**1U basic rack power distribution unit**

**Who it is for**
- Fitters of server and network racks, who need to split one single-phase feed among many devices in one rack unit.
- It is passive: no switching, metering or breaker of its own. A 20 A branch breaker upstream protects it.

**What it must provide**
- Front: four C13 outlets. Rear: eight C13, two C19 and one C20 inlet for a detachable feed cord, all to IEC 60320.
- 100 to 240 V, 50/60 Hz, 16 A continuous in total; 10 A at a C13, 16 A at a C19.
- An M4 earth stud on the rear for the rack's bonding strap. Taking the strap off must not disturb the unit's own earth.

**What it must fit**
- EIA-310 19-inch rack: 482.6 mm over the mounting faces, holes at 465.1 x 31.75 mm for M6 screws, 450 mm between posts, height within 44.45 mm.
- Either long face may look to the front of the rack. The unit comes out with a screwdriver.
- Feed-cord connectors with a grip 31.5 to 32.5 mm wide and up to 24 mm high.

**Targets**
- Depth over everything but cords: 130 mm at most.
- Mass: 2 kg at most.
- Plug withdrawal force: 10 to 50 N at a C13, 15 to 60 N at a C19.
- The feed cord stays in under a 50 N pull. Removing its retainer must leave the inlet fixed.
- Bare live parts: at least 3 mm from the case and from the other pole.
- Earth path: 0.1 ohm or less. On the feed, earth connects first.
- A 12 mm test finger reaches nothing live.

**Environment and volume**
- Dry indoor rooms, IP20, no forced air.
- 20,000 units a year.

**Design reasoning**

**What the rack leaves**

The ears reach round to the case's end walls, so their screw heads must also pass between the posts. An ear leg of 1.9, a toothed washer of 0.4 and a pan head of 2.4 take 4.7 mm a side. From 450 mm that leaves 440 mm for the case. I take 438 x 95 x 43.65 mm.

The load cases are:
- a stiff plug pushed or pulled with 50 N at a C13 and 60 N at a C19 or the inlet;
- 16 A through any one path;
- the unit's weight, hung from one pair of ears.

**Fourteen outlets across 440 mm**

The rear row decides the layout. The C19 pair takes 109.4 mm and the inlet with its cord retainer 57 mm.

| Question | Option | Result |
|---|---|---|
| C13 position | lying, 35 mm each | 280 + 109.4 + 57 = 446 mm: too wide |
| | **upright, 28.75 mm pitch** | 229.5 + 109.4 + 57 = 396 mm: leaves room for the earth stud |
| C13 fixing | rivets at the sides | 37.2 mm each, 464 mm in all: too wide |
| | rivets above and below | 33.4 + 2 x 6 = 45.4 mm: too high |
| | **snap arms** | bezel 28.2 mm, fits |
| Wiring between C13s | wire jumpers | 30 pieces, 60 joints |
| | **bars** | 6 pieces, one joint per tab |
| Case | separate front and rear panels | more coated pieces to bond, and the links join two loose panels |
| | **one U for top, front and rear, plus a base** | every connector sits in one piece, open below for soldering |

The C19s have room for a flange, so each takes two countersunk rivets and its mould needs no slides.

**Two rows back to back**

The C13 earth tabs end 32.2 mm behind each panel. That leaves 95 - 64.4 = 30.6 mm for four lanes of 3.9 mm leads, which take 17.4 mm. A case 80 mm deep would leave only 15.6 mm.

**Sharing 16 A**

Each bar is tinned copper, 5.4 x 1.21 mm, with a slot for each outlet's tab and an eye for a lead half a pitch on. The weakest section is at an eye: 16 / (2.8 x 1.21) = 4.7 A/mm². The earth bar lies 4.5 mm further from the panel than line and neutral, so bars only 1.6 mm apart in height are 3.7 mm apart in fact.

**Gripping the plug**

A contact is a hairpin of two 0.76 mm brass leaves. In a C13 the throat is 1.35 mm, so a 2 mm pin moves each leaf 0.325 mm. A stiffly rooted leaf, 4.4 wide and 11.7 long, would press with about 11 N. The foot yields too, so I estimate 7.5 N, and 10 N in a C19. At a friction of 0.27, six leaves hold 6 x 7.5 x 0.27 = 12 N and 16 N.

The slit in the core for each tab's neck ends 0.1 mm in front of the neck, and so takes the pull on the contact. A 2.5 mm cap on four heat-staked pegs takes the push: 60 / (4 x 4.5) = 3.3 N/mm² in the pegs.

**Holding the feed cord**

A wire bail over the connector's back suits only one length of connector. A split band grips the sides instead. Its bore is 33 x 25 mm, and an M3 screw draws its two lugs together from a 3 mm gap. One foot has a slot, so that its half can move in; that foot is tightened last. The inlet has snap arms of its own, so it stays in when the band comes off.

**An earth nobody can loosen from outside**

The inlet's earth lead goes to a weld stud inside the cover, under its own nut. Beyond it, under a second nut, lie the leads to the outlets' earth bar and to the base. The clinched M4 stud on the rear takes only the rack's strap. Toothed washers bond the ears.

**Pieces and processes**

| Piece | Material | Process and what it asks |
|---|---|---|
| Cover, base | DC01 steel, 1.2 mm, black powder | die-cut and folded; tapped collars make 2.4 mm of thread; threads and earth seats masked |
| Ears (2) | DC01 steel, 1.9 mm, black powder | progressive die; symmetric, so one piece serves both ends |
| Liner | V0 polycarbonate film, 0.5 mm | steel-rule die, ends turned up warm |
| Outlet bodies, caps | V0 PA6 | moulded, bodies with 0.5° draft; two slides for the C13's arms |
| Inlet body | V0 PA6 | moulded over its pins, two slides |
| Contacts (42) | C260 brass, tinned | progressive die |
| Inlet pins | C260 brass, nickel-plated | stamped, tips bevelled |
| Cord hood | 304 stainless, 0.76 mm, black | blanked, then formed on a multi-slide |
| Bars (6) | copper, tinned | pierced and blanked |

At 20,000 units a year there are 240,000 C13 bodies and 840,000 contacts, which justifies the dies and moulds.

Bought parts are M3 screws, rivets, M4 studs, nuts, washers, ring lugs, cable ties and 12 AWG wire.

**Order of assembly**

1. Load the contacts into the outlet bodies, fit the caps and stake the pegs.
2. Snap the C13s into the coated cover. Rivet on the C19s, snap in the inlet and screw on the hood.
3. Solder the line and neutral bars, which come with their leads, then the earth bars.
4. Bolt the earth lugs, solder the free lead ends and tie them.
5. Stick the liner into the base, bolt on its bonding lead, close the case with eight flush screws and add the ears.
6. Test earth bond, insulation and polarity.

**Check against the brief**

| Target | Verdict |
|---|---|
| Outlets, inlet and M4 stud as listed | met in number: 12 C13, 2 C19, one C20, one stud; fit to IEC 60320 and insulation at 240 V to be tested |
| Strap off, own earth undisturbed | met: the rear stud carries no lug inside |
| Feed connector's grip | passes: the open bore is 33 x 25 mm; clamping to be tested |
| Rack fit | met: 482.6 mm over the ears, M6 slots for holes at 465.1 x 31.75 mm, 447.4 mm over the ear screws, about 43.8 mm high with powder |
| Either face forward, out with a screwdriver | met: the end walls are tapped for ears at both ends of the depth |
| Depth 130 mm | met: 3 (bezels) + 95 + 17 (hood) = 115 mm |
| Mass 2 kg | met by estimate, 1.7 kg: sheet steel makes about 1.26 kg |
| 16 A continuous | heating to be tested; the loss is estimated at 3 W |
| Withdrawal force | to be tested; estimates are 12 and 16 N |
| Cord held at 50 N | to be tested; estimate 65 to 100 N, with clamping force and friction still to be worked out |
| Inlet fixed without the retainer | it has its own snap arms; their hold under pull is to be tested |
| 3 mm from case and other pole | met to the sheet and between poles: 6.6 mm from inlet pin to cut-out, 7.0 mm between poles; open where line and earth contacts inside the outlets come closer, see below |
| Earth 0.1 ohm | to be tested |
| Earth first on the feed | met: the earth pin is 3 mm longer |
| Test finger, IP20 | met: outlet slots are at most 6.6 x 2.4 mm, with live metal 5.2 mm behind the face; the inlet's pins are dead with the cord out |

Weak spots still open:
- Both withdrawal estimates lie near the lower limit and depend on friction. If plugs come out too easily, the throats must be narrower.
- The C19 contact narrows to 2.7 x 0.76 mm beside the leaf: 7.8 A/mm² over about 2 mm of brass. Should it run hot in the heating test, it must be widened.
- Inside a C13, the flared tips of line and earth contacts are 2.6 mm apart, and under 2 mm with a plug in, with a 1.2 mm nylon wall between them. In a C19 they come just under 3 mm apart with a plug in. Earth contacts are bonded to the case, so the buyer must say whether the 3 mm applies here; if it does, the contacts must be slimmer and flare less.
- The snap barbs' holding faces slope by 1 in 4, which removes end play but relies on friction under pull. They need a pull test, and a flatter slope if they slip.
- A feed connector slimmer than 31.5 mm is held by its contacts alone. For a bulkier one the hood must come off. The brief asks for neither.

design.py (build123d, millimetres) builds the pieces and their assembly, and ends with product, the parts list, where each made piece names the folder of its shop programs. Its other words: bodies: what moves as one, the first standing still; joins: how the copies of a body hold; joints: a tree, each at 0 in the pose drawn; flexible: thin and springy; followers: pushed along until they touch; cables: drawn only; order: each copy with the way it comes from, and how far; show: about six seconds of the product at work; stands: false if it is held, hung or bolted down; mounted: what a wall, door or bench holds; set: formed after fitting; in_place: wound, tied or threaded where it sits; limbs: a latch, tab or flap that bends as part of its piece; yearly: how many are made in a year; spec: the ratings, loads, sizes and flows of such a product; tools: tool points with their payload.

FILE: design.py
"""1U rack power distribution unit: one C20 inlet feeds twelve C13 and two C19 outlets."""
from math import copysign, cos, radians, sin, tan
from types import SimpleNamespace

from build123d import *


# Rack face, EIA-310: 19 inch, 1U
RACK_W, HEIGHT, RACK_HOLES, RACK_PITCH = 482.6, 43.65, 465.1, 31.75
WIDTH, DEPTH = 438, 95
SHEET, BEND_R = 1.21, 0.8
FOLD = SHEET + BEND_R
LIP = 14  # the cover's lips on the floor
LIP_SHORT = 3.2  # the lips stop short of the end walls' collars, which leaves a notch at each lower corner
WALL_GAP, WALL_STEP, WALL_CORNER = 0.5, 2.6, 1.5  # the end walls stand inside the cover
WALL_W, WALL_H = DEPTH - 2 * (SHEET + WALL_GAP), HEIGHT - SHEET - WALL_GAP
SCREW_D, COLLAR = 3, 1.2  # every screw is M3; sheet and tapped collar together are as long as a nut
PAN_HEAD, HOOD_SCREW_L, CLAMP_SCREW_L, EAR_SCREW_L, CASE_SCREW_L = (5.6, 2.4), 5, 8, 6, 5
CASE_SCREWS = [(x, y) for x in (-195, -65, 65, 195) for y in (9, DEPTH - 9)]
SINK_D, SINK_HOLE = 5.4, 3.6
LINER_T, LINER_R, LINER_IN, LINER_H, LINER_Y = 0.5, 1, 4.5, 39, (40, 74)  # parts the rear bars from the floor and the spare ear holes

EAR_T, EAR_R, EAR_LEG, EAR_CORNER = 1.9, 1.5, HEIGHT, 1.5
EAR_OUT = (RACK_W - WIDTH) / 2
SLOT_L, SLOT_W, SLOT_OUT = 10.5, 7.2, 0.7  # for M6 rack screws; the slots reach a little further out than in
SLOT_X = (RACK_HOLES - WIDTH) / 2 + SLOT_OUT
KEY_W, KEY_L, KEY_X, KEY_STEM = 5.5, 12, 16.8, 5
EAR_PITCH, EAR_HOLE = 24, 3.6  # a square, so that the ear also goes on turned
EAR_SCREWS = [(EAR_LEG / 2 + i * EAR_PITCH / 2, j * EAR_PITCH / 2) for i in (-1, 1) for j in (-1, 1)]
END_HOLES = [(y, HEIGHT / 2 + z) for v, z in EAR_SCREWS for y in (v, DEPTH - v)]  # either face may look forward

# Connectors are drawn with the panel's face at z = 0 and z toward the plug. Pins: line, neutral, earth.
DRAFT, BEZEL, EDGE, LEAD_IN, PANEL_PLAY = 0.5, 3, 0.4, 0.3, 0.2
FLOOR, CAP_T, PLAY, END_PLAY = 1.5, 2.5, 0.15, 0.1
POCKET_H, POCKET_PLAY = 5.8, 0.35
C13 = SimpleNamespace(  # IEC 60320 sheet F, 10 A
    bezel=(28.2, 35, 0.8), groove=(22.8, 31, 3), core=(15.8, 23, 2.5), keys=(7, 5), depth=18,
    pins=[(2, 7), (2, -7), (-2, 0)], slot=(4.6, 2.4),
    wall=1, pegs=(19.2, 12), hollows=[(4.1, 0, 4.4, 5.4), (-3.6, 5.6, 3.2, 2.8), (-3.6, -5.6, 3.2, 2.8)],
    leaf=4.4, throat=1.35, turns=(0, 0, 0), hands=(-1, -1, 1))  # a 2 mm pin loads each leaf with 7.5 N
C19 = SimpleNamespace(  # IEC 60320 sheet J, 16 A
    bezel=(54.4, 34, 8), groove=(35, 27, 4.5), core=(28, 20, 3.5), keys=(0, 0), depth=20,
    pins=[(-6.5, 4), (6.5, 4), (0, -4)], slot=(6.6, 2.4),
    wall=1.2, pegs=(16, 23.5), hollows=[(0, 4.4, 3.6, 7), (8.4, -4.4, 7, 7), (-8.4, -4.4, 7, 7)],
    leaf=6, throat=1.1, turns=(180, 0, 0), hands=(1, 1, 1))  # a 2 mm pin loads each leaf with 10 N
SLIT, KEY_R = 1, 2
ARM_W, ARM_L, INLET_ARM_L, BARB = 11, 11, 14, 1  # snap arms
GRIP = (1.3, 1.55)  # a barb's face slopes from the wall to its tip, and so wedges behind the coated sheet of 1.35
PEG_D, PEG_HOLE, PEG_HEAD = 2.4, 2.6, (4.4, 1.2)  # four heat-staked pegs hold a cap
STRIP, STRIP_R, SOCKET_H = 0.76, 0.65, 4  # a contact's hairpin
LEAF_ROOT, LEAF_R, FLARE_L, FLARE = 6, 1.8, 2, 25
TIP_GAP = 2.2  # keeps live metal over 5 behind the outlet's face
RELIEF, NECK_W, NECK_Z, NECK_R = 0.8, 2.7, (2, 5), 0.35  # the tab branches from the side of one leaf
TAB_L, TAB_Y, TAB_CORNER, TAB_SLOT = 12, (SOCKET_H - STRIP) / 2, 0.8, 1
SHOULDER, TAB_TIP = 0.6, 2.7  # a C13 tab's tip passes through its bus bar, which seats on the shoulders
EYE_D, EYE_END = 2.6, 3.1  # takes a lead's stripped end
BUS_W, BUS_T, BUS_END, BUS_SLOT = 5.4, 1.21, 4, (C13.leaf - 2 * SHOULDER + 2 * PLAY, TAB_SLOT)
BUS_BACK = (8.5, 8.5, 13)  # the shoulders, behind the pockets: line and neutral are soldered clear of the caps, earth clear of them
LEAD_D, LEAD_R, LANES = 3.9, 8, (54, 49.5, 45, 40.5)
SLACK = 60  # the base's lead loops out so far, and lets the base lie beside the cover
TIE_W, TIE_T, TIE_HEAD, TIE_X = 2.5, 1, 4.5, (112, -55)

ROW_Z, C13_PITCH, C19_PITCH = (HEIGHT + SHEET) / 2, 28.75, 55
FRONT_X = [(i - 1.5) * C13_PITCH for i in range(4)]
REAR_X = [-1 - i * C13_PITCH for i in range(8)]
C19_X = [42.2 + i * C19_PITCH for i in range(2)]
RIVET_PITCH, RIVET_D, RIVET_HOLE, RIVET_HEAD, RIVET_CONE = 45.5, 3, 3.2, 6, 120

INLET_X, INLET_Z = 189, 26
INLET_BEZEL, INLET_FACE, INLET_CUTOUT = (35, 27, 0.8), 3.2, (32.3, 24.3, 4.5)
RECESS, RECESS_DEPTH = (29, 21, 3), 20  # IEC 60320 C20, 16 A
PIN_SEATS = [Pos(-x, y, INLET_FACE - RECESS_DEPTH) for x, y in C19.pins]
INLET_FLOOR = 3
PIN_W, PIN_T, PIN_L, EARTH_LEAD, PIN_TIP = 6, 2, 15, 3, 1.2
PIN_LAND, PIN_BEVEL = 1, 18  # the tip tapers on both broad faces
PIN_TAIL, PIN_NOTCH = 13, 0.9  # the moulding keys into the notches

HOOD, HOOD_T, HOOD_BEND, HOOD_TOP = (34.5, 26.5, 5), 0.76, 0.8, 17
HOOD_GAP, HOOD_LUG, HOOD_CORNER = 3, 8, 1  # the lugs stand open, ready for a cord
HOOD_PITCH, FOOT_W, FOOT_STEP, FOOT_END = 48, 11, 20.4, 28.5
HOOD_HOLE, FOOT_SLIDE = 3.6, (1.1, 2)  # one foot slides in a slot as its half of the band closes, and is tightened last
BRIDGE = INLET_FACE + HOOD_T + PLAY  # the feet step over the inlet's bezel
HOOD_ROOT = BRIDGE + HOOD_BEND
CLAMP_Y, CLAMP_Z, CLAMP_COLLAR = -HOOD[1] / 2 - 4.2, (HOOD_ROOT + HOOD_TOP) / 2, 0.9

STUD_X, STUD_Z, STUD_D, STUD_L = 158.5, 11.5, 4, 15  # M4, clinched in, for the rack's bonding strap alone
BOND_AT, BOND_L, BOND_FLANGE = (160, 28), 16, (5.5, 0.8)  # a weld stud inside the cover takes the earth leads, another bonds the base
STUD_HOLE = 4.3
NUT_AF, NUT_T, WASHER_D, WASHER_T = 7, 3.2, 9, 0.8
STAR_T, EAR_STAR_T, TEETH = 0.5, 0.4, 9
LUG_D, LUG_T, LUG_L, LUG_BARREL, LUG_BORE, LUG_CRIMP = 9.5, 1, 15.1, 5.6, 3.4, 6.8


def lean(depth):
    return depth * tan(radians(DRAFT))


def pocket(o):
    """From the panel's face back to an outlet's cap."""
    return o.depth - BEZEL + FLOOR


def tab_x(o):
    """From a pin's axis to the middle of its contact's tab."""
    return o.leaf + RELIEF


def cutout(o):
    return o.groove[0] + 2 * (o.wall + PANEL_PLAY), o.groove[1] + 2 * (o.wall + PANEL_PLAY), 1


def seats(o):
    """The contacts' places in an outlet."""
    return [Location((x, y, -pocket(o)), (0, 0, turn)) for (x, y), turn in zip(o.pins, o.turns)]


def tabs(o):
    """Where the contacts' tabs leave the body."""
    return [p * Pos(hand * tab_x(o), TAB_Y) for p, hand in zip(seats(o), o.hands)]


def front_wall(x, z):
    return Location((x, 0, z), (90, 0, 0))


def rear_wall(x, z, turn=180):
    return Location((x, DEPTH, z), (-90, 0, turn))


FRONT_C13 = [front_wall(x, ROW_Z) for x in FRONT_X]
REAR_C13 = [rear_wall(x, ROW_Z, 0) for x in REAR_X]
REAR_C19 = [rear_wall(x, ROW_Z) for x in C19_X]
INLET, STUD = rear_wall(INLET_X, INLET_Z), rear_wall(STUD_X, STUD_Z)
RIVETS = [Pos(s * RIVET_PITCH / 2, 0) for s in (-1, 1)]
HOOD_SCREWS = [Pos(s * HOOD_PITCH / 2, 0) for s in (-1, 1)]
UP = (Align.CENTER, Align.CENTER, Align.MIN)
DOWN = (Align.CENTER, Align.CENTER, Align.MAX)


def outline(w, h, r, key=0, grow=0):
    """A connector's section. Two chamfers on the earth side key a C13."""
    with BuildSketch() as section:
        Rectangle(w, h)
        fillet(section.vertices().filter_by(lambda v: v.X > 0 or not key), r)
        if key:
            chamfer(section.vertices().group_by(Axis.X)[0], key)
            fillet(section.vertices().filter_by(lambda v: v.X < 0), KEY_R)
        if grow:
            offset(amount=grow, kind=Kind.INTERSECTION)
    return section.sketch


def drafted(section, start, end):
    """A section drawn from z = start to z = end, narrowing by the draft."""
    with BuildPart() as prism:
        extrude(Pos(Z=start) * section, amount=end - start, dir=(0, 0, 1))
        sides = prism.faces() - prism.faces().filter_by(Plane.XY)
        draft(sides, Plane((0, 0, start), z_dir=(0, 0, end - start)), DRAFT)
    return prism.part


def rounded(corners):
    """An outline through corners (u, v, radius)."""
    with BuildSketch() as shape:
        with BuildLine():
            FilletPolyline([p[:2] for p in corners], radius=[p[2] for p in corners], close=True)
        make_face()
    return shape.sketch


def folded(line, t):
    """The section of a bent strip, symmetric about u = 0: line runs along one face, with the strip on its right."""
    ways = [Vector(b[0] - a[0], b[1] - a[1]).normalized() for a, b in zip(line, line[1:])]
    back = []
    for (u, v, r), a, b in zip(line, ways[:1] + ways, ways + ways[-1:]):
        mitre = (a + b) * t / (1 + a.dot(b))
        back.insert(0, (u + mitre.Y, v - mitre.X, r + copysign(t, a.cross(b).Z) if r else 0))
    with BuildSketch() as section:
        add(rounded(line + back))
        mirror(about=Plane.YZ)
    return section.sketch


def collars(places, t=SHEET, h=COLLAR):
    """Extruded, tapped holes; each place lies on the sheet's inner face and looks inward."""
    with Locations(places):
        Cylinder((SCREW_D + t) / 2, h, align=UP)
        Cylinder(SCREW_D / 2, 2 * max(t, h), mode=Mode.SUBTRACT)


def make_cover():
    """Top, front and rear in one sheet, with two lips underneath."""
    with BuildPart() as cover:
        with BuildSketch(Plane.YZ):
            with Locations((DEPTH / 2, ROW_Z)):
                RectangleRounded(DEPTH, HEIGHT - SHEET, FOLD)
                RectangleRounded(DEPTH - 2 * SHEET, HEIGHT - 3 * SHEET, BEND_R, mode=Mode.SUBTRACT)
            with Locations((DEPTH / 2, 0)):
                Rectangle(DEPTH - 2 * LIP, HEIGHT, mode=Mode.SUBTRACT)
        extrude(amount=WIDTH / 2, both=True)
        with Locations((-WIDTH / 2, DEPTH / 2), (WIDTH / 2, DEPTH / 2)):
            Box(2 * LIP_SHORT, DEPTH, SHEET + FOLD, align=UP, mode=Mode.SUBTRACT)
        for places, size in ((FRONT_C13 + REAR_C13, cutout(C13)), (REAR_C19, cutout(C19)), ([INLET], INLET_CUTOUT)):
            with BuildSketch(*places):
                RectangleRounded(*size)
            extrude(amount=-SHEET, mode=Mode.SUBTRACT)
        with Locations([p * q for p in REAR_C19 for q in RIVETS]):
            Hole(RIVET_HOLE / 2, SHEET)
        with Locations(STUD):
            Hole(STUD_D / 2, SHEET)
        collars([INLET * p * Location((0, 0, -SHEET), (180, 0, 0)) for p in HOOD_SCREWS])
        collars([Pos(x, y, 2 * SHEET) for x, y in CASE_SCREWS])
    return cover.part


def make_base():
    """Floor and end walls."""
    with BuildPart() as base:
        with BuildSketch(Plane.XZ):
            with Locations((0, HEIGHT)):
                RectangleRounded(WIDTH, 2 * HEIGHT, FOLD)
                RectangleRounded(WIDTH - 2 * SHEET, 2 * (HEIGHT - SHEET), BEND_R, mode=Mode.SUBTRACT)
        extrude(amount=-DEPTH)
        with BuildSketch(Plane.YZ) as end:
            with Locations((DEPTH / 2, 0)):
                Rectangle(WALL_W, 2 * WALL_H)
                fillet(end.vertices(), WALL_CORNER)
                Rectangle(DEPTH, 2 * WALL_STEP)
        extrude(amount=WIDTH, both=True, mode=Mode.INTERSECT)
        collars([Location((s * (WIDTH / 2 - SHEET), y, z), (0, -90 * s, 0)) for s in (-1, 1) for y, z in END_HOLES])
        with Locations([Location((x, y, 0), (180, 0, 0)) for x, y in CASE_SCREWS]):
            CounterSinkHole(SINK_HOLE / 2, SINK_D / 2, SHEET, 90)
    return base.part


def liner_line():
    """The liner's upper face, as (x, z, radius)."""
    x = WIDTH / 2 - LINER_IN - LINER_T
    return [(0, LINER_T, 0), (x, LINER_T, LINER_R), (x, LINER_H, 0)]


def make_liner():
    """Insulating film, stuck to the floor and turned up before both end walls."""
    with BuildPart() as liner:
        extrude(Plane.XZ.offset(-LINER_Y[0]) * folded(liner_line(), LINER_T), amount=LINER_Y[1] - LINER_Y[0], dir=(0, 1, 0))
    return liner.part


def make_ear():
    """The origin lies on the case's front corner, half way up."""
    with BuildPart() as ear:
        with BuildSketch() as angle:
            Polygon((0, 0), (EAR_OUT, 0), (EAR_OUT, EAR_T), (EAR_T, EAR_T), (EAR_T, EAR_LEG), (0, EAR_LEG), align=None)
            fillet(angle.vertices().sort_by_distance((EAR_T, EAR_T))[0], EAR_R)
            fillet(angle.vertices().sort_by_distance((0, 0))[0], EAR_R + EAR_T)
        extrude(amount=HEIGHT / 2, both=True)
        fillet(ear.edges().filter_by(Axis.Y).group_by(Axis.X)[-1] + ear.edges().filter_by(Axis.X).group_by(Axis.Y)[-1], EAR_CORNER)
        with BuildSketch(Plane.XZ):
            with Locations((SLOT_X, RACK_PITCH / 2), (SLOT_X, -RACK_PITCH / 2)):
                SlotOverall(SLOT_L, SLOT_W)
            with Locations((KEY_X, 0)):
                SlotOverall(KEY_L, KEY_W, rotation=90)
            with Locations((KEY_X - KEY_STEM / 2, 0)):
                SlotCenterToCenter(KEY_STEM, KEY_W)
        extrude(amount=-EAR_T, mode=Mode.SUBTRACT)
        with Locations(Plane.YZ), Locations(EAR_SCREWS):
            Hole(EAR_HOLE / 2, EAR_T)
    return ear.part


def groove(o):
    """The room for the plug's shroud."""
    floor = BEZEL - o.depth
    with BuildPart() as room:
        add(drafted(outline(*o.groove, o.keys[0]), BEZEL, floor))
        add(drafted(outline(*o.core, o.keys[1]), floor, BEZEL), mode=Mode.SUBTRACT)
    return room.part


def outlet(o, staked):
    """What both outlets have: bezel, groove, core, three contact pockets and four pegs for the cap."""
    head_d, head_h = PEG_HEAD if staked else (PEG_D, PEG_HEAD[1] * (PEG_HEAD[0] / PEG_D) ** 2)
    reach = o.leaf / 2 + RELIEF + NECK_W + PLAY
    with BuildPart() as body:
        extrude(outline(*o.bezel), amount=BEZEL)
        add(drafted(outline(*o.groove, o.keys[0], o.wall), 0, -pocket(o)))
        add(groove(o), mode=Mode.SUBTRACT)
        for seat, hand in zip(seats(o), o.hands):
            add(seat * drafted(outline(o.leaf + 2 * POCKET_PLAY, POCKET_H, 0.4), 0, pocket(o)), mode=Mode.SUBTRACT)
            add(seat * Pos(hand * reach / 2, TAB_Y) * drafted(outline(reach, STRIP + 2 * PLAY, 0.2), 0, NECK_Z[1] + END_PLAY), mode=Mode.SUBTRACT)
        for x, y, w, h in o.hollows:
            add(Pos(x, y) * drafted(outline(w, h, 0.8), -pocket(o), 0), mode=Mode.SUBTRACT)
        with Locations(o.pins):
            Box(*o.slot, BEZEL, align=UP, mode=Mode.SUBTRACT)
        chamfer(body.edges().group_by(Axis.Z)[-1], LEAD_IN)
        with Locations((0, 0, -pocket(o))), GridLocations(*o.pegs, 2, 2):
            Cylinder(PEG_D / 2, CAP_T, align=DOWN)
            with Locations((0, 0, -CAP_T)):
                Cylinder(head_d / 2, head_h, align=DOWN)
    return body.part


def with_arms(housing, side, length):
    """Two snap arms, slit from the walls whose outsides lie at x = +-side."""
    with BuildPart() as body:
        add(housing)
        with BuildSketch(Plane.YZ.offset(side), Plane.YZ.rotated((0, 0, 180)).offset(side)):
            Rectangle(ARM_W + 2 * SLIT, length, align=(Align.CENTER, Align.MAX))
            with Locations((0, -GRIP[0])):
                Rectangle(ARM_W, length, align=(Align.CENTER, Align.MAX), mode=Mode.SUBTRACT)
        extrude(amount=-2 * SLIT, mode=Mode.SUBTRACT)
        with BuildSketch(Plane.XZ):
            root, tip = side - BARB / 2, side + BARB
            Polygon((root, -GRIP[0]), (root, -length), (tip, -GRIP[0] - BARB), (tip, -GRIP[1]), (side, -GRIP[0]), align=None)
            mirror(about=Plane.YZ)
        extrude(amount=ARM_W / 2, both=True)
    return body.part


def make_c13_body(staked=True):
    return with_arms(outlet(C13, staked), C13.groove[0] / 2 + C13.wall, ARM_L)


def make_c19_body(staked=True):
    with BuildPart() as body:
        add(outlet(C19, staked))
        with Locations(RIVETS), Locations((0, 0, BEZEL)):
            CounterSinkHole(RIVET_HOLE / 2, RIVET_HEAD / 2, BEZEL, RIVET_CONE)
    return body.part


def cap(o):
    """Shuts the contacts in and takes the plug's push."""
    with BuildPart() as plate:
        with BuildSketch():
            add(outline(*o.groove, o.keys[0], o.wall - lean(pocket(o))))
            with Locations([(p.position.X, p.position.Y) for p in tabs(o)]):
                Rectangle(o.leaf + 2 * PLAY, TAB_SLOT, mode=Mode.SUBTRACT)
            with GridLocations(*o.pegs, 2, 2):
                Circle(PEG_HOLE / 2, mode=Mode.SUBTRACT)
        extrude(amount=-CAP_T)
    return plate.part


def make_c13_cap():
    return cap(C13)


def make_c19_cap():
    return cap(C19)


def leaf_line(o):
    """The hairpin's face that looks at the pin, as (y, z, radius): middle, foot, root, throat and tip."""
    gap, tip = SOCKET_H / 2 - STRIP, pocket(o) - TIP_GAP
    return [(0, STRIP, 0), (gap, STRIP, STRIP_R), (gap, LEAF_ROOT, LEAF_R), (o.throat / 2, tip - FLARE_L * cos(radians(FLARE)), LEAF_R),
            (o.throat / 2 + FLARE_L * sin(radians(FLARE)), tip, 0)]


def tab_edges(o, hand, seat):
    """A tab's inner and outer edge, as (x, z, radius) from the leaf to the tip. Without a seat for a bar it is straight."""
    leaf, inner, outer = o.leaf / 2, tab_x(o) - o.leaf / 2, tab_x(o) + o.leaf / 2
    neck = inner + NECK_W
    edges = [[(leaf, NECK_Z[0], NECK_R), (inner, NECK_Z[0], NECK_R)],
             [(leaf, NECK_Z[1], NECK_R), (neck, NECK_Z[1], NECK_R), (neck, 0, NECK_R), (outer, neck - outer, NECK_R)]]
    for edge, x, tip in zip(edges, (inner, outer), (inner + SHOULDER, outer - SHOULDER)):
        edge += [(x, -seat, 0), (tip, -seat, 0), (tip, -seat - TAB_TIP, TAB_CORNER)] if seat else [(x, -TAB_L, TAB_CORNER)]
    return [[(hand * x, z, r) for x, z, r in edge] for edge in edges]


def contact(o, hand=1, seat=0):
    """A hairpin of two spring leaves, with a solder tab beside it; z is the pin's axis."""
    inner, outer = tab_edges(o, hand, seat)
    root = [(x, z, 0) for x, z in ((inner[0][0], NECK_Z[1] + 2 * NECK_R), (0, NECK_Z[1]), (0, NECK_Z[0]), (inner[0][0], STRIP + STRIP_R))]
    with BuildPart() as spring:
        extrude(Plane.YZ * folded(leaf_line(o), STRIP), amount=o.leaf / 2, both=True)
        extrude(Plane.XZ.offset(-TAB_Y) * rounded(inner + outer[::-1] + root), amount=STRIP / 2, both=True)
    return spring.part


def make_c13_contact():
    return contact(C13, C13.hands[0], BUS_BACK[0])


def make_c13_earth_contact():
    """Of the other hand, so that it fits no other pocket."""
    return contact(C13, C13.hands[2], BUS_BACK[2])


def make_c19_contact():
    with BuildPart() as spring:
        add(contact(C19))
        with Locations(Location((tab_x(C19), TAB_Y, EYE_END - TAB_L), (90, 0, 0))):
            Hole(EYE_D / 2, STRIP)
    return spring.part


def pin(length):
    """Stands on the floor of the inlet's recess at z = 0."""
    with BuildPart() as blade:
        with BuildSketch(Plane.XZ) as flat:
            with Locations((0, (length - PIN_TAIL) / 2)):
                Rectangle(PIN_W, length + PIN_TAIL)
            fillet(flat.vertices(), PIN_TIP)
            with Locations([(s * PIN_W / 2, -INLET_FLOOR / 2) for s in (-1, 1)]):
                Circle(PIN_NOTCH, mode=Mode.SUBTRACT)
            with Locations((0, EYE_END - PIN_TAIL)):
                Circle(EYE_D / 2, mode=Mode.SUBTRACT)
        extrude(amount=PIN_T / 2, both=True)
        with BuildSketch(Plane.YZ):
            taper = (PIN_T - PIN_LAND) / 2 / tan(radians(PIN_BEVEL))
            Polygon((PIN_LAND / 2, length), (PIN_T / 2, length - taper), (PIN_T / 2, length), align=None)
            mirror(about=Plane.YZ)
        extrude(amount=PIN_W, both=True, mode=Mode.SUBTRACT)
    return blade.part


def make_power_pin():
    return pin(PIN_L)


def make_earth_pin():
    return pin(PIN_L + EARTH_LEAD)


def inlet_pins():
    return [p * pin(length) for p, length in zip(PIN_SEATS, (PIN_L, PIN_L, PIN_L + EARTH_LEAD))]


def recess():
    return drafted(outline(*RECESS, grow=lean(RECESS_DEPTH) / 2), INLET_FACE, INLET_FACE - RECESS_DEPTH)


def make_inlet_body():
    with BuildPart() as body:
        extrude(outline(*INLET_BEZEL), amount=INLET_FACE)
        chamfer(body.edges().group_by(Axis.Z)[-1], EDGE)
        add(drafted(outline(*INLET_CUTOUT, grow=-PANEL_PLAY), 0, INLET_FACE - RECESS_DEPTH - INLET_FLOOR))
        add([recess(), *inlet_pins()], mode=Mode.SUBTRACT)
    return with_arms(body.part, INLET_CUTOUT[0] / 2 - PANEL_PLAY, INLET_ARM_L)

def band_line():
    """The hood's outer face from its crown to a lug's tip, as (x, y, radius)."""
    x, y, r, lug = HOOD[0] / 2, HOOD[1] / 2, HOOD[2], HOOD_GAP / 2 + HOOD_T
    return [(0, y, 0), (x, y, r), (x, -y, r), (lug, -y, HOOD_BEND), (lug, -y - HOOD_LUG, 0)]


def foot_line():
    """The outer face of a side wall and its foot, as (x, z, radius)."""
    x = HOOD[0] / 2
    return [(x, HOOD_TOP, 0), (x, BRIDGE, HOOD_BEND), (FOOT_STEP, BRIDGE, HOOD_BEND + HOOD_T), (FOOT_STEP, HOOD_T, HOOD_BEND), (FOOT_END, HOOD_T, 0)]


def lug_seat(side):
    """The clamp screw's axis on the outside of a lug."""
    return Location((side * (HOOD_GAP / 2 + HOOD_T), CLAMP_Y, CLAMP_Z), (0, 90 * side, 0))


def make_hood():
    """One strip: the band, two lugs under its slit, and two stepped feet."""
    with BuildPart() as hood:
        extrude(Plane.XZ * folded(foot_line(), HOOD_T), amount=FOOT_W / 2, both=True)
        fillet(hood.edges().filter_by(Axis.Z).group_by(lambda e: abs(e.center().X))[-1], HOOD_CORNER)
        with BuildSketch():
            with Locations(HOOD_SCREWS[1]):
                Circle(HOOD_HOLE / 2)
            SlotCenterPoint((-(HOOD_PITCH + FOOT_SLIDE[0]) / 2, FOOT_SLIDE[1] / 2), (-HOOD_PITCH / 2, 0), HOOD_HOLE)
        extrude(amount=HOOD_T, mode=Mode.SUBTRACT)
        extrude(Pos(Z=HOOD_ROOT) * folded(band_line(), HOOD_T), amount=HOOD_TOP - HOOD_ROOT, dir=(0, 0, 1))
        fillet(hood.edges().filter_by(Axis.X).group_by(Axis.Y)[0], HOOD_CORNER)
        collars(lug_seat(1), HOOD_T, CLAMP_COLLAR)
        with Locations(lug_seat(-1)):
            Hole(HOOD_HOLE / 2, HOOD_T)
    return hood.part


def bus(row):
    """A slot for each outlet's tab, and an eye for a lead half a pitch on."""
    with BuildPart() as bar:
        with BuildSketch():
            with Locations((min(row) - BUS_END, 0)):
                RectangleRounded(bus_length(row), BUS_W, TAB_CORNER, align=(Align.MIN, Align.CENTER))
            with Locations([(x, 0) for x in row]):
                Rectangle(*BUS_SLOT, mode=Mode.SUBTRACT)
                with Locations((C13_PITCH / 2, 0)):
                    Circle(EYE_D / 2, mode=Mode.SUBTRACT)
        extrude(amount=-BUS_T)
    return bar.part


def bus_length(row):
    return max(row) - min(row) + C13_PITCH / 2 + 2 * BUS_END


def make_front_bus():
    return bus(FRONT_X)


def make_rear_bus():
    return bus(REAR_X)


def cross_recess(top, size):
    with Locations((0, 0, top)):
        for turn in (0, 90):
            Box(size, size / 4, size / 2, rotation=(0, 0, turn), align=DOWN, mode=Mode.SUBTRACT)


def pan_screw(length):
    head_d, head_h = PAN_HEAD
    with BuildPart() as screw:
        Cylinder(head_d / 2, head_h, align=UP)
        fillet(screw.edges().group_by(Axis.Z)[-1], head_h / 2)
        Cylinder(SCREW_D / 2, length, align=DOWN)
        cross_recess(head_h, SCREW_D)
    return screw.part


def make_case_screw():
    with BuildPart() as screw:
        Cone(SINK_HOLE / 2, SINK_D / 2, (SINK_D - SINK_HOLE) / 2, align=DOWN)
        Cylinder(SCREW_D / 2, CASE_SCREW_L, align=DOWN)
        cross_recess(0, SINK_D / 2)
    return screw.part


def make_rivet():
    """As set, with its bulb behind the panel."""
    with BuildPart() as rivet:
        Cone(RIVET_D / 2, RIVET_HEAD / 2, (RIVET_HEAD - RIVET_D) / 2 / tan(radians(RIVET_CONE / 2)), align=DOWN)
        Cylinder(RIVET_D / 2, BEZEL + SHEET, align=DOWN)
        with Locations((0, 0, -BEZEL - SHEET)):
            Cylinder(0.75 * RIVET_D, RIVET_D / 2, align=DOWN)
        Hole(0.3 * RIVET_D, BEZEL)
    return rivet.part


def make_stud():
    """Its head lies flush in the sheet's inner face, at z = 0."""
    with BuildPart() as stud:
        Cylinder(STUD_D / 2, STUD_L, align=UP)
        chamfer(stud.edges().group_by(Axis.Z)[-1], EDGE)
    return stud.part


def make_bond_stud():
    with BuildPart() as stud:
        Cylinder(STUD_D / 2, BOND_L, align=UP)
        Cylinder(BOND_FLANGE[0] / 2, BOND_FLANGE[1], align=UP)
    return stud.part


def make_nut():
    with BuildPart() as nut:
        with BuildSketch():
            RegularPolygon(NUT_AF / 2, 6, major_radius=False)
            Circle(STUD_D / 2, mode=Mode.SUBTRACT)
        extrude(amount=NUT_T)
    return nut.part


def make_washer():
    with BuildPart() as washer:
        Cylinder(WASHER_D / 2, WASHER_T, align=UP)
        Hole(STUD_HOLE / 2)
    return washer.part


def toothed(d, t):
    """DIN 6797 A, pressed flat: twice its screw across."""
    with BuildPart() as washer:
        with BuildSketch():
            Circle(0.8 * d)
            with PolarLocations(0.8 * d, TEETH):
                Rectangle(0.4 * d, 0.3 * d)
            Circle(d * STUD_HOLE / STUD_D / 2, mode=Mode.SUBTRACT)
        extrude(amount=t)
    return washer.part


def make_tie():
    """Lies round the three leads of a lane."""
    with BuildPart() as tie:
        with BuildSketch(Plane.YZ):
            span = C13.pins[0][1] - C13.pins[1][1]
            SlotCenterToCenter(span, LEAD_D + 2 * TIE_T, rotation=90)
            SlotCenterToCenter(span, LEAD_D, rotation=90, mode=Mode.SUBTRACT)
        extrude(amount=TIE_W / 2, both=True)
        with Locations((0, 0, (span + LEAD_D) / 2)):
            Box(TIE_HEAD, TIE_HEAD, TIE_HEAD, align=UP)
    return tie.part


def make_lug():
    with BuildPart() as lug:
        with BuildSketch():
            Circle(LUG_D / 2)
            Rectangle(LUG_L, LUG_D / 2, align=(Align.MIN, Align.CENTER))
            Circle(STUD_HOLE / 2, mode=Mode.SUBTRACT)
        extrude(amount=LUG_T)
        with BuildSketch(Plane.YZ.offset(LUG_L)), Locations((0, LUG_BARREL / 2)):
            Circle(LUG_BARREL / 2)
            Circle(LUG_BORE / 2, mode=Mode.SUBTRACT)
        extrude(amount=-LUG_CRIMP)
    return lug.part


# Cover's stud: washer, the inlet's lug, toothed washer, nut; then the lugs of bus and base, toothed washer, nut. The base's stud has the first four.
BONDS = [Location((*BOND_AT, HEIGHT - SHEET), (180, 0, 0)), Location((*BOND_AT, SHEET), (0, 0, 180))]
BOND_SEATS = [p * Pos(Z=BOND_FLANGE[1]) for p in BONDS]
LUGS = [p * Pos(Z=WASHER_T) for p in BOND_SEATS]
LUGS += [LUGS[0] * Location((0, 0, n * LUG_T + STAR_T + NUT_T), (0, 0, turn)) for n, turn in ((1, -150), (2, 150))]
LOCKS = [LUGS[n] * Pos(Z=LUG_T) for n in (0, 1, 3)] + [STUD * Pos(Z=STAR_T + NUT_T + WASHER_T)]  # each a toothed washer under a nut
BARS = [p * Pos(Z=-behind) for p, behind in zip(tabs(C13), BUS_BACK)]
FRONT_BUS, REAR_BUS = [front_wall(0, ROW_Z) * p for p in BARS], [rear_wall(0, ROW_Z, 0) * p for p in BARS]

if __name__ == "__main__":
    c13_body, c13_cap, c13_contact, c13_earth_contact = make_c13_body(), make_c13_cap(), make_c13_contact(), make_c13_earth_contact()
    c19_body, c19_cap, c19_contact = make_c19_body(), make_c19_cap(), make_c19_contact()
    ear, nut, toothed_washer = make_ear(), make_nut(), toothed(STUD_D, STAR_T)
    ear_screw, hood_screw, case_screw = pan_screw(EAR_SCREW_L), pan_screw(HOOD_SCREW_L), make_case_screw()
    ears = [Location((s * WIDTH / 2, 0, HEIGHT / 2), (0, 90 - 90 * s, 0)) for s in (-1, 1)]
    ear_seats = [p * Location((EAR_T, y, z), (0, 90, 0)) for p in ears for y, z in EAR_SCREWS]
    assembly = Compound(children=[
        Location() * make_cover(),  # Cover-1
        Location() * make_base(),  # Base-1
        Pos(Z=SHEET) * make_liner(),  # Liner-1
        *[p * ear for p in ears],  # Ear
        *[p * c13_body for p in FRONT_C13 + REAR_C13],  # C13 body
        *[p * q * c13_contact for p in FRONT_C13 + REAR_C13 for q in seats(C13)[:2]],  # C13 contact
        *[p * seats(C13)[2] * c13_earth_contact for p in FRONT_C13 + REAR_C13],  # C13 earth contact
        *[p * Pos(Z=-pocket(C13)) * c13_cap for p in FRONT_C13 + REAR_C13],  # C13 cap
        *[p * c19_body for p in REAR_C19],  # C19 body
        *[p * q * c19_contact for p in REAR_C19 for q in seats(C19)],  # C19 contact
        *[p * Pos(Z=-pocket(C19)) * c19_cap for p in REAR_C19],  # C19 cap
        *[p * q * Pos(Z=BEZEL) * make_rivet() for p in REAR_C19 for q in RIVETS],  # Blind rivet
        INLET * make_inlet_body(),  # Inlet body-1
        *[INLET * p * make_power_pin() for p in PIN_SEATS[:2]],  # Power pin
        INLET * PIN_SEATS[2] * make_earth_pin(),  # Earth pin-1
        INLET * make_hood(),  # Cord hood-1
        *[INLET * p * Pos(Z=HOOD_T) * hood_screw for p in HOOD_SCREWS],  # Hood screw
        INLET * lug_seat(-1) * pan_screw(CLAMP_SCREW_L),  # Clamp screw-1
        *[p * make_front_bus() for p in FRONT_BUS],  # Front bus
        *[p * make_rear_bus() for p in REAR_BUS],  # Rear bus
        STUD * Pos(Z=-SHEET) * make_stud(),  # Earth stud-1
        *[p * make_bond_stud() for p in BONDS],  # Bond stud
        *[p * make_washer() for p in (*BOND_SEATS, STUD * Pos(Z=STAR_T + NUT_T))],  # Washer
        *[p * make_lug() for p in LUGS],  # Ring lug
        *[p * toothed_washer for p in (*LOCKS, STUD)],  # Toothed washer
        *[p * Pos(Z=STAR_T) * nut for p in LOCKS],  # Nut
        STUD * Pos(Z=STAR_T) * nut,  # Green nut-1
        *[Location((x, y, 0), (180, 0, 0)) * case_screw for x, y in CASE_SCREWS],  # Case screw
        *[p * toothed(SCREW_D, EAR_STAR_T) for p in ear_seats],  # Ear washer
        *[p * Pos(Z=EAR_STAR_T) * ear_screw for p in ear_seats],  # Ear screw
        *[Pos(x, y, bars[2].position.Z) * make_tie() for x, y, bars in zip(TIE_X, LANES[2:], (REAR_BUS, FRONT_BUS))],  # Cable tie
    ])


def lead(colour, *points):
    """A 12 AWG stranded lead through points, each with its heading."""
    return {"d": LEAD_D, "finish": f"{colour} plastic", "through": [["frame", list(at), list(way)] for at, way in points]}


def run(colour, eye, lane, *start):
    """A lead leaves its terminal, follows its lane and turns into a bus bar's eye."""
    x = start[-1][0].X
    along, into = (copysign(1, eye.X - x), 0, 0), (0, copysign(1, eye.Y - lane), 0)
    turn = along[0] * LEAD_R
    return lead(colour, *start, ((x + turn, lane, eye.Z), along), ((eye.X - turn, lane, eye.Z), along), (eye, into))


def leads():
    """Both C19 outlets and the inlet are wired to the rear bars, and links feed the front bars. Earth goes by the cover's stud, and on to the base."""
    left, right, loop = Vector(-1, 0, 0), Vector(1, 0, 0), Vector(-SLACK, 0, 0)
    inlet = [(INLET * p * Pos(Z=-PIN_TAIL)).position for p in PIN_SEATS]
    main, base, bars, bond = [[((p * Pos(x, 0, LUG_BARREL / 2)).position, p.x_axis.direction) for x in (LUG_L - LUG_CRIMP, LUG_L)] for p in LUGS]
    upper, lower = bond[1][0] + loop, base[1][0] + loop
    wires = [lead("green", *main, (inlet[2] - Vector(0, 3 * LEAD_R, 0), REARWARD), (inlet[2], REARWARD)),
             lead("green", *bond, (upper, left), ((upper + lower) / 2 + left * LEAD_R, BELOW), (lower, right), (base[0][0], right))]
    feeds = [[(inlet[0], FORWARD)], [(inlet[1], FORWARD)], [*bars, (bars[1][0] + Vector(-12, 4, -8), (-3, 1, -2))]]
    for k, colour in enumerate(("brown", "blue", "green")):
        rear = [(REAR_BUS[k] * Pos(x + C13_PITCH / 2, 0, -BUS_T)).position for x in REAR_X]
        front = (FRONT_BUS[k] * Pos(FRONT_X[0] + C13_PITCH / 2, 0, -BUS_T)).position
        ends = [(p * tabs(C19)[k] * Pos(Z=-TAB_L)).position for p in REAR_C19]
        wires += [run(colour, rear[0], LANES[0], (ends[0], FORWARD)), run(colour, rear[1], LANES[1], (ends[1], FORWARD)),
                  run(colour, rear[2], LANES[2], *feeds[k]), run(colour, front, LANES[3], (rear[3 + k], FORWARD))]
    return wires


def copies(name, first, last):
    return [f"{name}-{i}" for i in range(first, last + 1)]


def put(names, way, travel=30):
    return {"put": names, "from": way, "travel": travel}


def contacts(kind, n):
    """Line, neutral and earth of the nth outlet."""
    return copies("C13 contact", 2 * n - 1, 2 * n) + [f"C13 earth contact-{n}"] if kind == "C13" else copies("C19 contact", 3 * n - 2, 3 * n)


def fit_outlet(kind, n, out):
    """Contacts and cap go into the body from behind and the pegs are staked; then the outlet goes into the panel from outside."""
    steps = [{"put": [f"{kind} body-{n}"]}, put(contacts(kind, n), [0, -out, 0]), put([f"{kind} cap-{n}"], [0, -out, 0])]
    return [{"group": f"{kind} outlet {n}", "steps": steps}, put([f"@{kind} outlet {n}"], [0, out, 0], 40)]


def stack(way, *names):
    return [put([name], way, 20) for name in names]


REARWARD, FORWARD, BELOW, ABOVE = [0, 1, 0], [0, -1, 0], [0, 0, -1], [0, 0, 1]
OUTLETS = [(kind, n) for kind, count in (("C13", 12), ("C19", 2)) for n in range(1, count + 1)]
LIVE = [f"{name}-{i}" for name in ("Power pin", "Front bus", "Rear bus") for i in (1, 2)] + [name for place in OUTLETS for name in contacts(*place)[:2]]
BLACK_STEEL = {"material": "steel DC01", "finish": "#242424 paint"}
NYLON = {"material": "PA6 V0", "finish": "#1c1c1c plastic"}
product = {
    "name": "1U basic rack PDU, 14 outlets",
    "yearly": 20000,
    "pieces": {
        "Cover": {"folder": "cover", **BLACK_STEEL},
        "Base": {"folder": "base", **BLACK_STEEL},
        "Liner": {"folder": "liner", "material": "PC V0", "finish": "#303030 plastic"},
        "Ear": {"folder": "ear", **BLACK_STEEL},
        "C13 body": {"folder": "c13_body", **NYLON, "set": True},
        "C13 cap": {"folder": "c13_cap", **NYLON},
        "C13 contact": {"folder": "c13_contact", "material": "brass C260", "finish": "tin"},
        "C13 earth contact": {"folder": "c13_earth_contact", "material": "brass C260", "finish": "tin"},
        "C19 body": {"folder": "c19_body", **NYLON, "set": True},
        "C19 cap": {"folder": "c19_cap", **NYLON},
        "C19 contact": {"folder": "c19_contact", "material": "brass C260", "finish": "tin"},
        "Inlet body": {"folder": "inlet_body", **NYLON},
        "Power pin": {"folder": "power_pin", "material": "brass C260", "finish": "nickel"},
        "Earth pin": {"folder": "earth_pin", "material": "brass C260", "finish": "nickel"},
        "Cord hood": {"folder": "cord_hood", "material": "stainless steel 304", "finish": BLACK_STEEL["finish"]},  # quarter-hard strip, as for hose clips
        "Front bus": {"folder": "front_bus", "material": "copper", "finish": "tin"},
        "Rear bus": {"folder": "rear_bus", "material": "copper", "finish": "tin"},
        "Blind rivet": {"bought": "ISO 15978 countersunk blind rivet 3 x 8", "material": "aluminium", "finish": "black paint", "set": True},
        "Hood screw": {"bought": f"ISO7045 M3x{HOOD_SCREW_L}", "finish": "blackened steel"},
        "Clamp screw": {"bought": f"ISO7045 M3x{CLAMP_SCREW_L}", "finish": "blackened steel"},
        "Ear screw": {"bought": f"ISO7045 M3x{EAR_SCREW_L}", "finish": "blackened steel"},
        "Ear washer": {"bought": "DIN 6797 A toothed lock washer M3", "material": "spring steel", "finish": "blackened steel"},  # earths the ear
        "Case screw": {"bought": "undercut flat head screw M3 x 5, cross recess, head 5.4 x 0.9", "material": "steel", "finish": "blackened steel",
                       "threads": [{"male": True, "d": SCREW_D, "pitch": 0.5, "from": [0, 0, (SINK_HOLE - SINK_D) / 2], "to": [0, 0, -CASE_SCREW_L]}]},
        "Earth stud": {"bought": f"STUD M4x{STUD_L}", "finish": "zinc steel"},
        "Bond stud": {"bought": f"ISO 13918 PT weld stud M4 x {BOND_L}", "material": "steel", "finish": "copper",
                      "threads": [{"male": True, "d": STUD_D, "pitch": 0.7, "from": [0, 0, BOND_FLANGE[1]], "to": [0, 0, BOND_L]}]},
        "Green nut": {"bought": "ISO4032 M4", "finish": "#2f7a58 paint"},  # zinc dyed green, which conducts
        "Nut": {"bought": "ISO4032 M4", "finish": "zinc steel"},
        "Washer": {"bought": "ISO7089 M4", "finish": "zinc steel"},
        "Toothed washer": {"bought": "DIN 6797 A toothed lock washer M4", "material": "spring steel", "finish": "zinc steel"},
        "Ring lug": {"bought": "crimp ring terminal 5.5-4, M4, 12 AWG", "material": "copper", "finish": "tin"},
        "Cable tie": {"bought": "cable tie 100 x 2.5", "material": "PA6", "finish": "white plastic", "flexible": True},
    },
    "bodies": {"frame": ["Cover-1"], "screw": ["Clamp screw-1"]},
    "joins": [
        *[[body, "Cover-1", "snap"] for body in (*copies("C13 body", 1, 12), "Inlet body-1")],
        *[[f"{kind} body-{n}", f"{kind} cap-{n}", "stake"] for kind, n in OUTLETS],
        *[[name, "Inlet body-1", "overmould"] for name in ("Power pin-1", "Power pin-2", "Earth pin-1")],
        *[[name, f"{'Front' if n <= 4 else 'Rear'} bus-{k}", "solder"] for n in range(1, 13) for k, name in enumerate(contacts("C13", n), 1)],  # soft solder, by iron
        ["Bond stud-1", "Cover-1", "weld"], ["Bond stud-2", "Base-1", "weld"],  # by capacitor discharge, which leaves the outside unmarked
        ["Earth stud-1", "Cover-1", "press"],
        ["Liner-1", "Base-1", "glue"],  # self-adhesive
    ],
    "limbs": [{"name": "jaw", "of": "Cord hood-1", "box": [[-HOOD_PITCH, -HOOD[1], -1], [0, HOOD[1], 2 * HOOD_TOP]],
               "at": list((INLET * Pos(0, (HOOD[1] - HOOD_T) / 2)).position), "axis": [0, 1, 0], "range": [0, 5]}],
    "joints": [{"name": "cord clamp", "type": "screw", "on": "frame", "moves": "screw", "at": list((INLET * lug_seat(-1)).position), "axis": [-1, 0, 0],
                "pitch": 0.5, "range": [0, 1620]}],
    "followers": [{"joint": "jaw", "between": ["jaw", "Clamp screw-1"], "toward": -1}],
    "show": [{"move": {"cord clamp": angle}, "seconds": 3} for angle in (1620, 0)],
    "cables": leads(),  # each end is soldered through its eye or crimped in its lug, and earth is green and yellow
    "order": [
        {"put": ["Cover-1"]}, put(["Bond stud-1"], BELOW), put(["Earth stud-1"], FORWARD, 20),  # the studs go in before folding and coating
        *[step for kind, n in OUTLETS for step in fit_outlet(kind, n, -1 if kind == "C13" and n <= 4 else 1)],
        put(copies("Blind rivet", 1, 4), REARWARD),
        {"group": "inlet", "steps": [{"put": ["Power pin-1", "Power pin-2", "Earth pin-1"]}, put(["Inlet body-1"], FORWARD)]},  # moulded over them
        put(["@inlet"], REARWARD, 35), put(["Cord hood-1"], REARWARD), put(copies("Hood screw", 1, 2), REARWARD), put(["Clamp screw-1"], [1, 0, 0], 15),
        # the bars come with their leads, soldered in on the bench; the earth bars lie foremost and go on last
        put(copies("Front bus", 1, 2), REARWARD, 10), put(copies("Rear bus", 1, 2), FORWARD, 10),
        put(["Front bus-3"], REARWARD, 10), put(["Rear bus-3"], FORWARD, 10),
        *stack(BELOW, "Washer-1", "Ring lug-1", "Toothed washer-1", "Nut-1", "Ring lug-3", "Ring lug-4", "Toothed washer-3", "Nut-3"),
        *stack(REARWARD, "Toothed washer-5", "Green nut-1", "Washer-3", "Toothed washer-4", "Nut-4"),
        {"put": copies("Cable tie", 1, 2), "in_place": "tied"},  # the leads' free ends are soldered to inlet and C19 outlets just before
        {"group": "base", "steps": [{"put": ["Base-1"]}, *stack(ABOVE, "Bond stud-2", "Liner-1", "Washer-2", "Ring lug-2", "Toothed washer-2", "Nut-2")]},
        put(["@base"], BELOW, 50), put(copies("Case screw", 1, 8), BELOW),
        put(["Ear-1"], [-1, 0, 0]), put(copies("Ear washer", 1, 4), [-1, 0, 0]), put(copies("Ear screw", 1, 4), [-1, 0, 0]),
        put(["Ear-2"], [1, 0, 0]), put(copies("Ear washer", 5, 8), [1, 0, 0]), put(copies("Ear screw", 5, 8), [1, 0, 0]),
    ],
    "stands": False,
    "mounted": ["Ear-1", "Ear-2"],
    "spec": {
        "size": [RACK_W, None, HEIGHT], "grams": 1700, "ip": 20,
        "volts": 240, "watts": 3840,  # passed on at 16 A, behind the branch's 20 A breaker; it has no fuse of its own and loses about 3 W
        "mates": [["Ear-1", "rack 19 1U"], ["C13 body-1", "C13"], ["C19 body-1", "C19"], ["Inlet body-1", "C20"], ["Earth stud-1", "M4"]],
        "swap": {"pull": [0, -1, 0], "grip": "Ear-1", "tools": True},
        "amps": {"Rear bus-1": 16, "Front bus-1": 16, "Power pin-1": 16, "C19 contact-1": 16, "C13 contact-1": 10},
        "live": dict.fromkeys(LIVE, 240),
        # a stiff plug's pull and push, for a moment
        "loads": [{"on": "C13 body-1", "newtons": 50, "way": FORWARD}, {"on": "C19 body-1", "newtons": 60, "way": REARWARD},
                  {"on": "C13 cap-1", "newtons": 50, "way": REARWARD}, {"on": "C19 cap-1", "newtons": 60, "way": FORWARD},
                  {"on": "Inlet body-1", "newtons": 60, "way": REARWARD}, {"on": "Cord hood-1", "newtons": 60, "way": REARWARD}],
    },
}
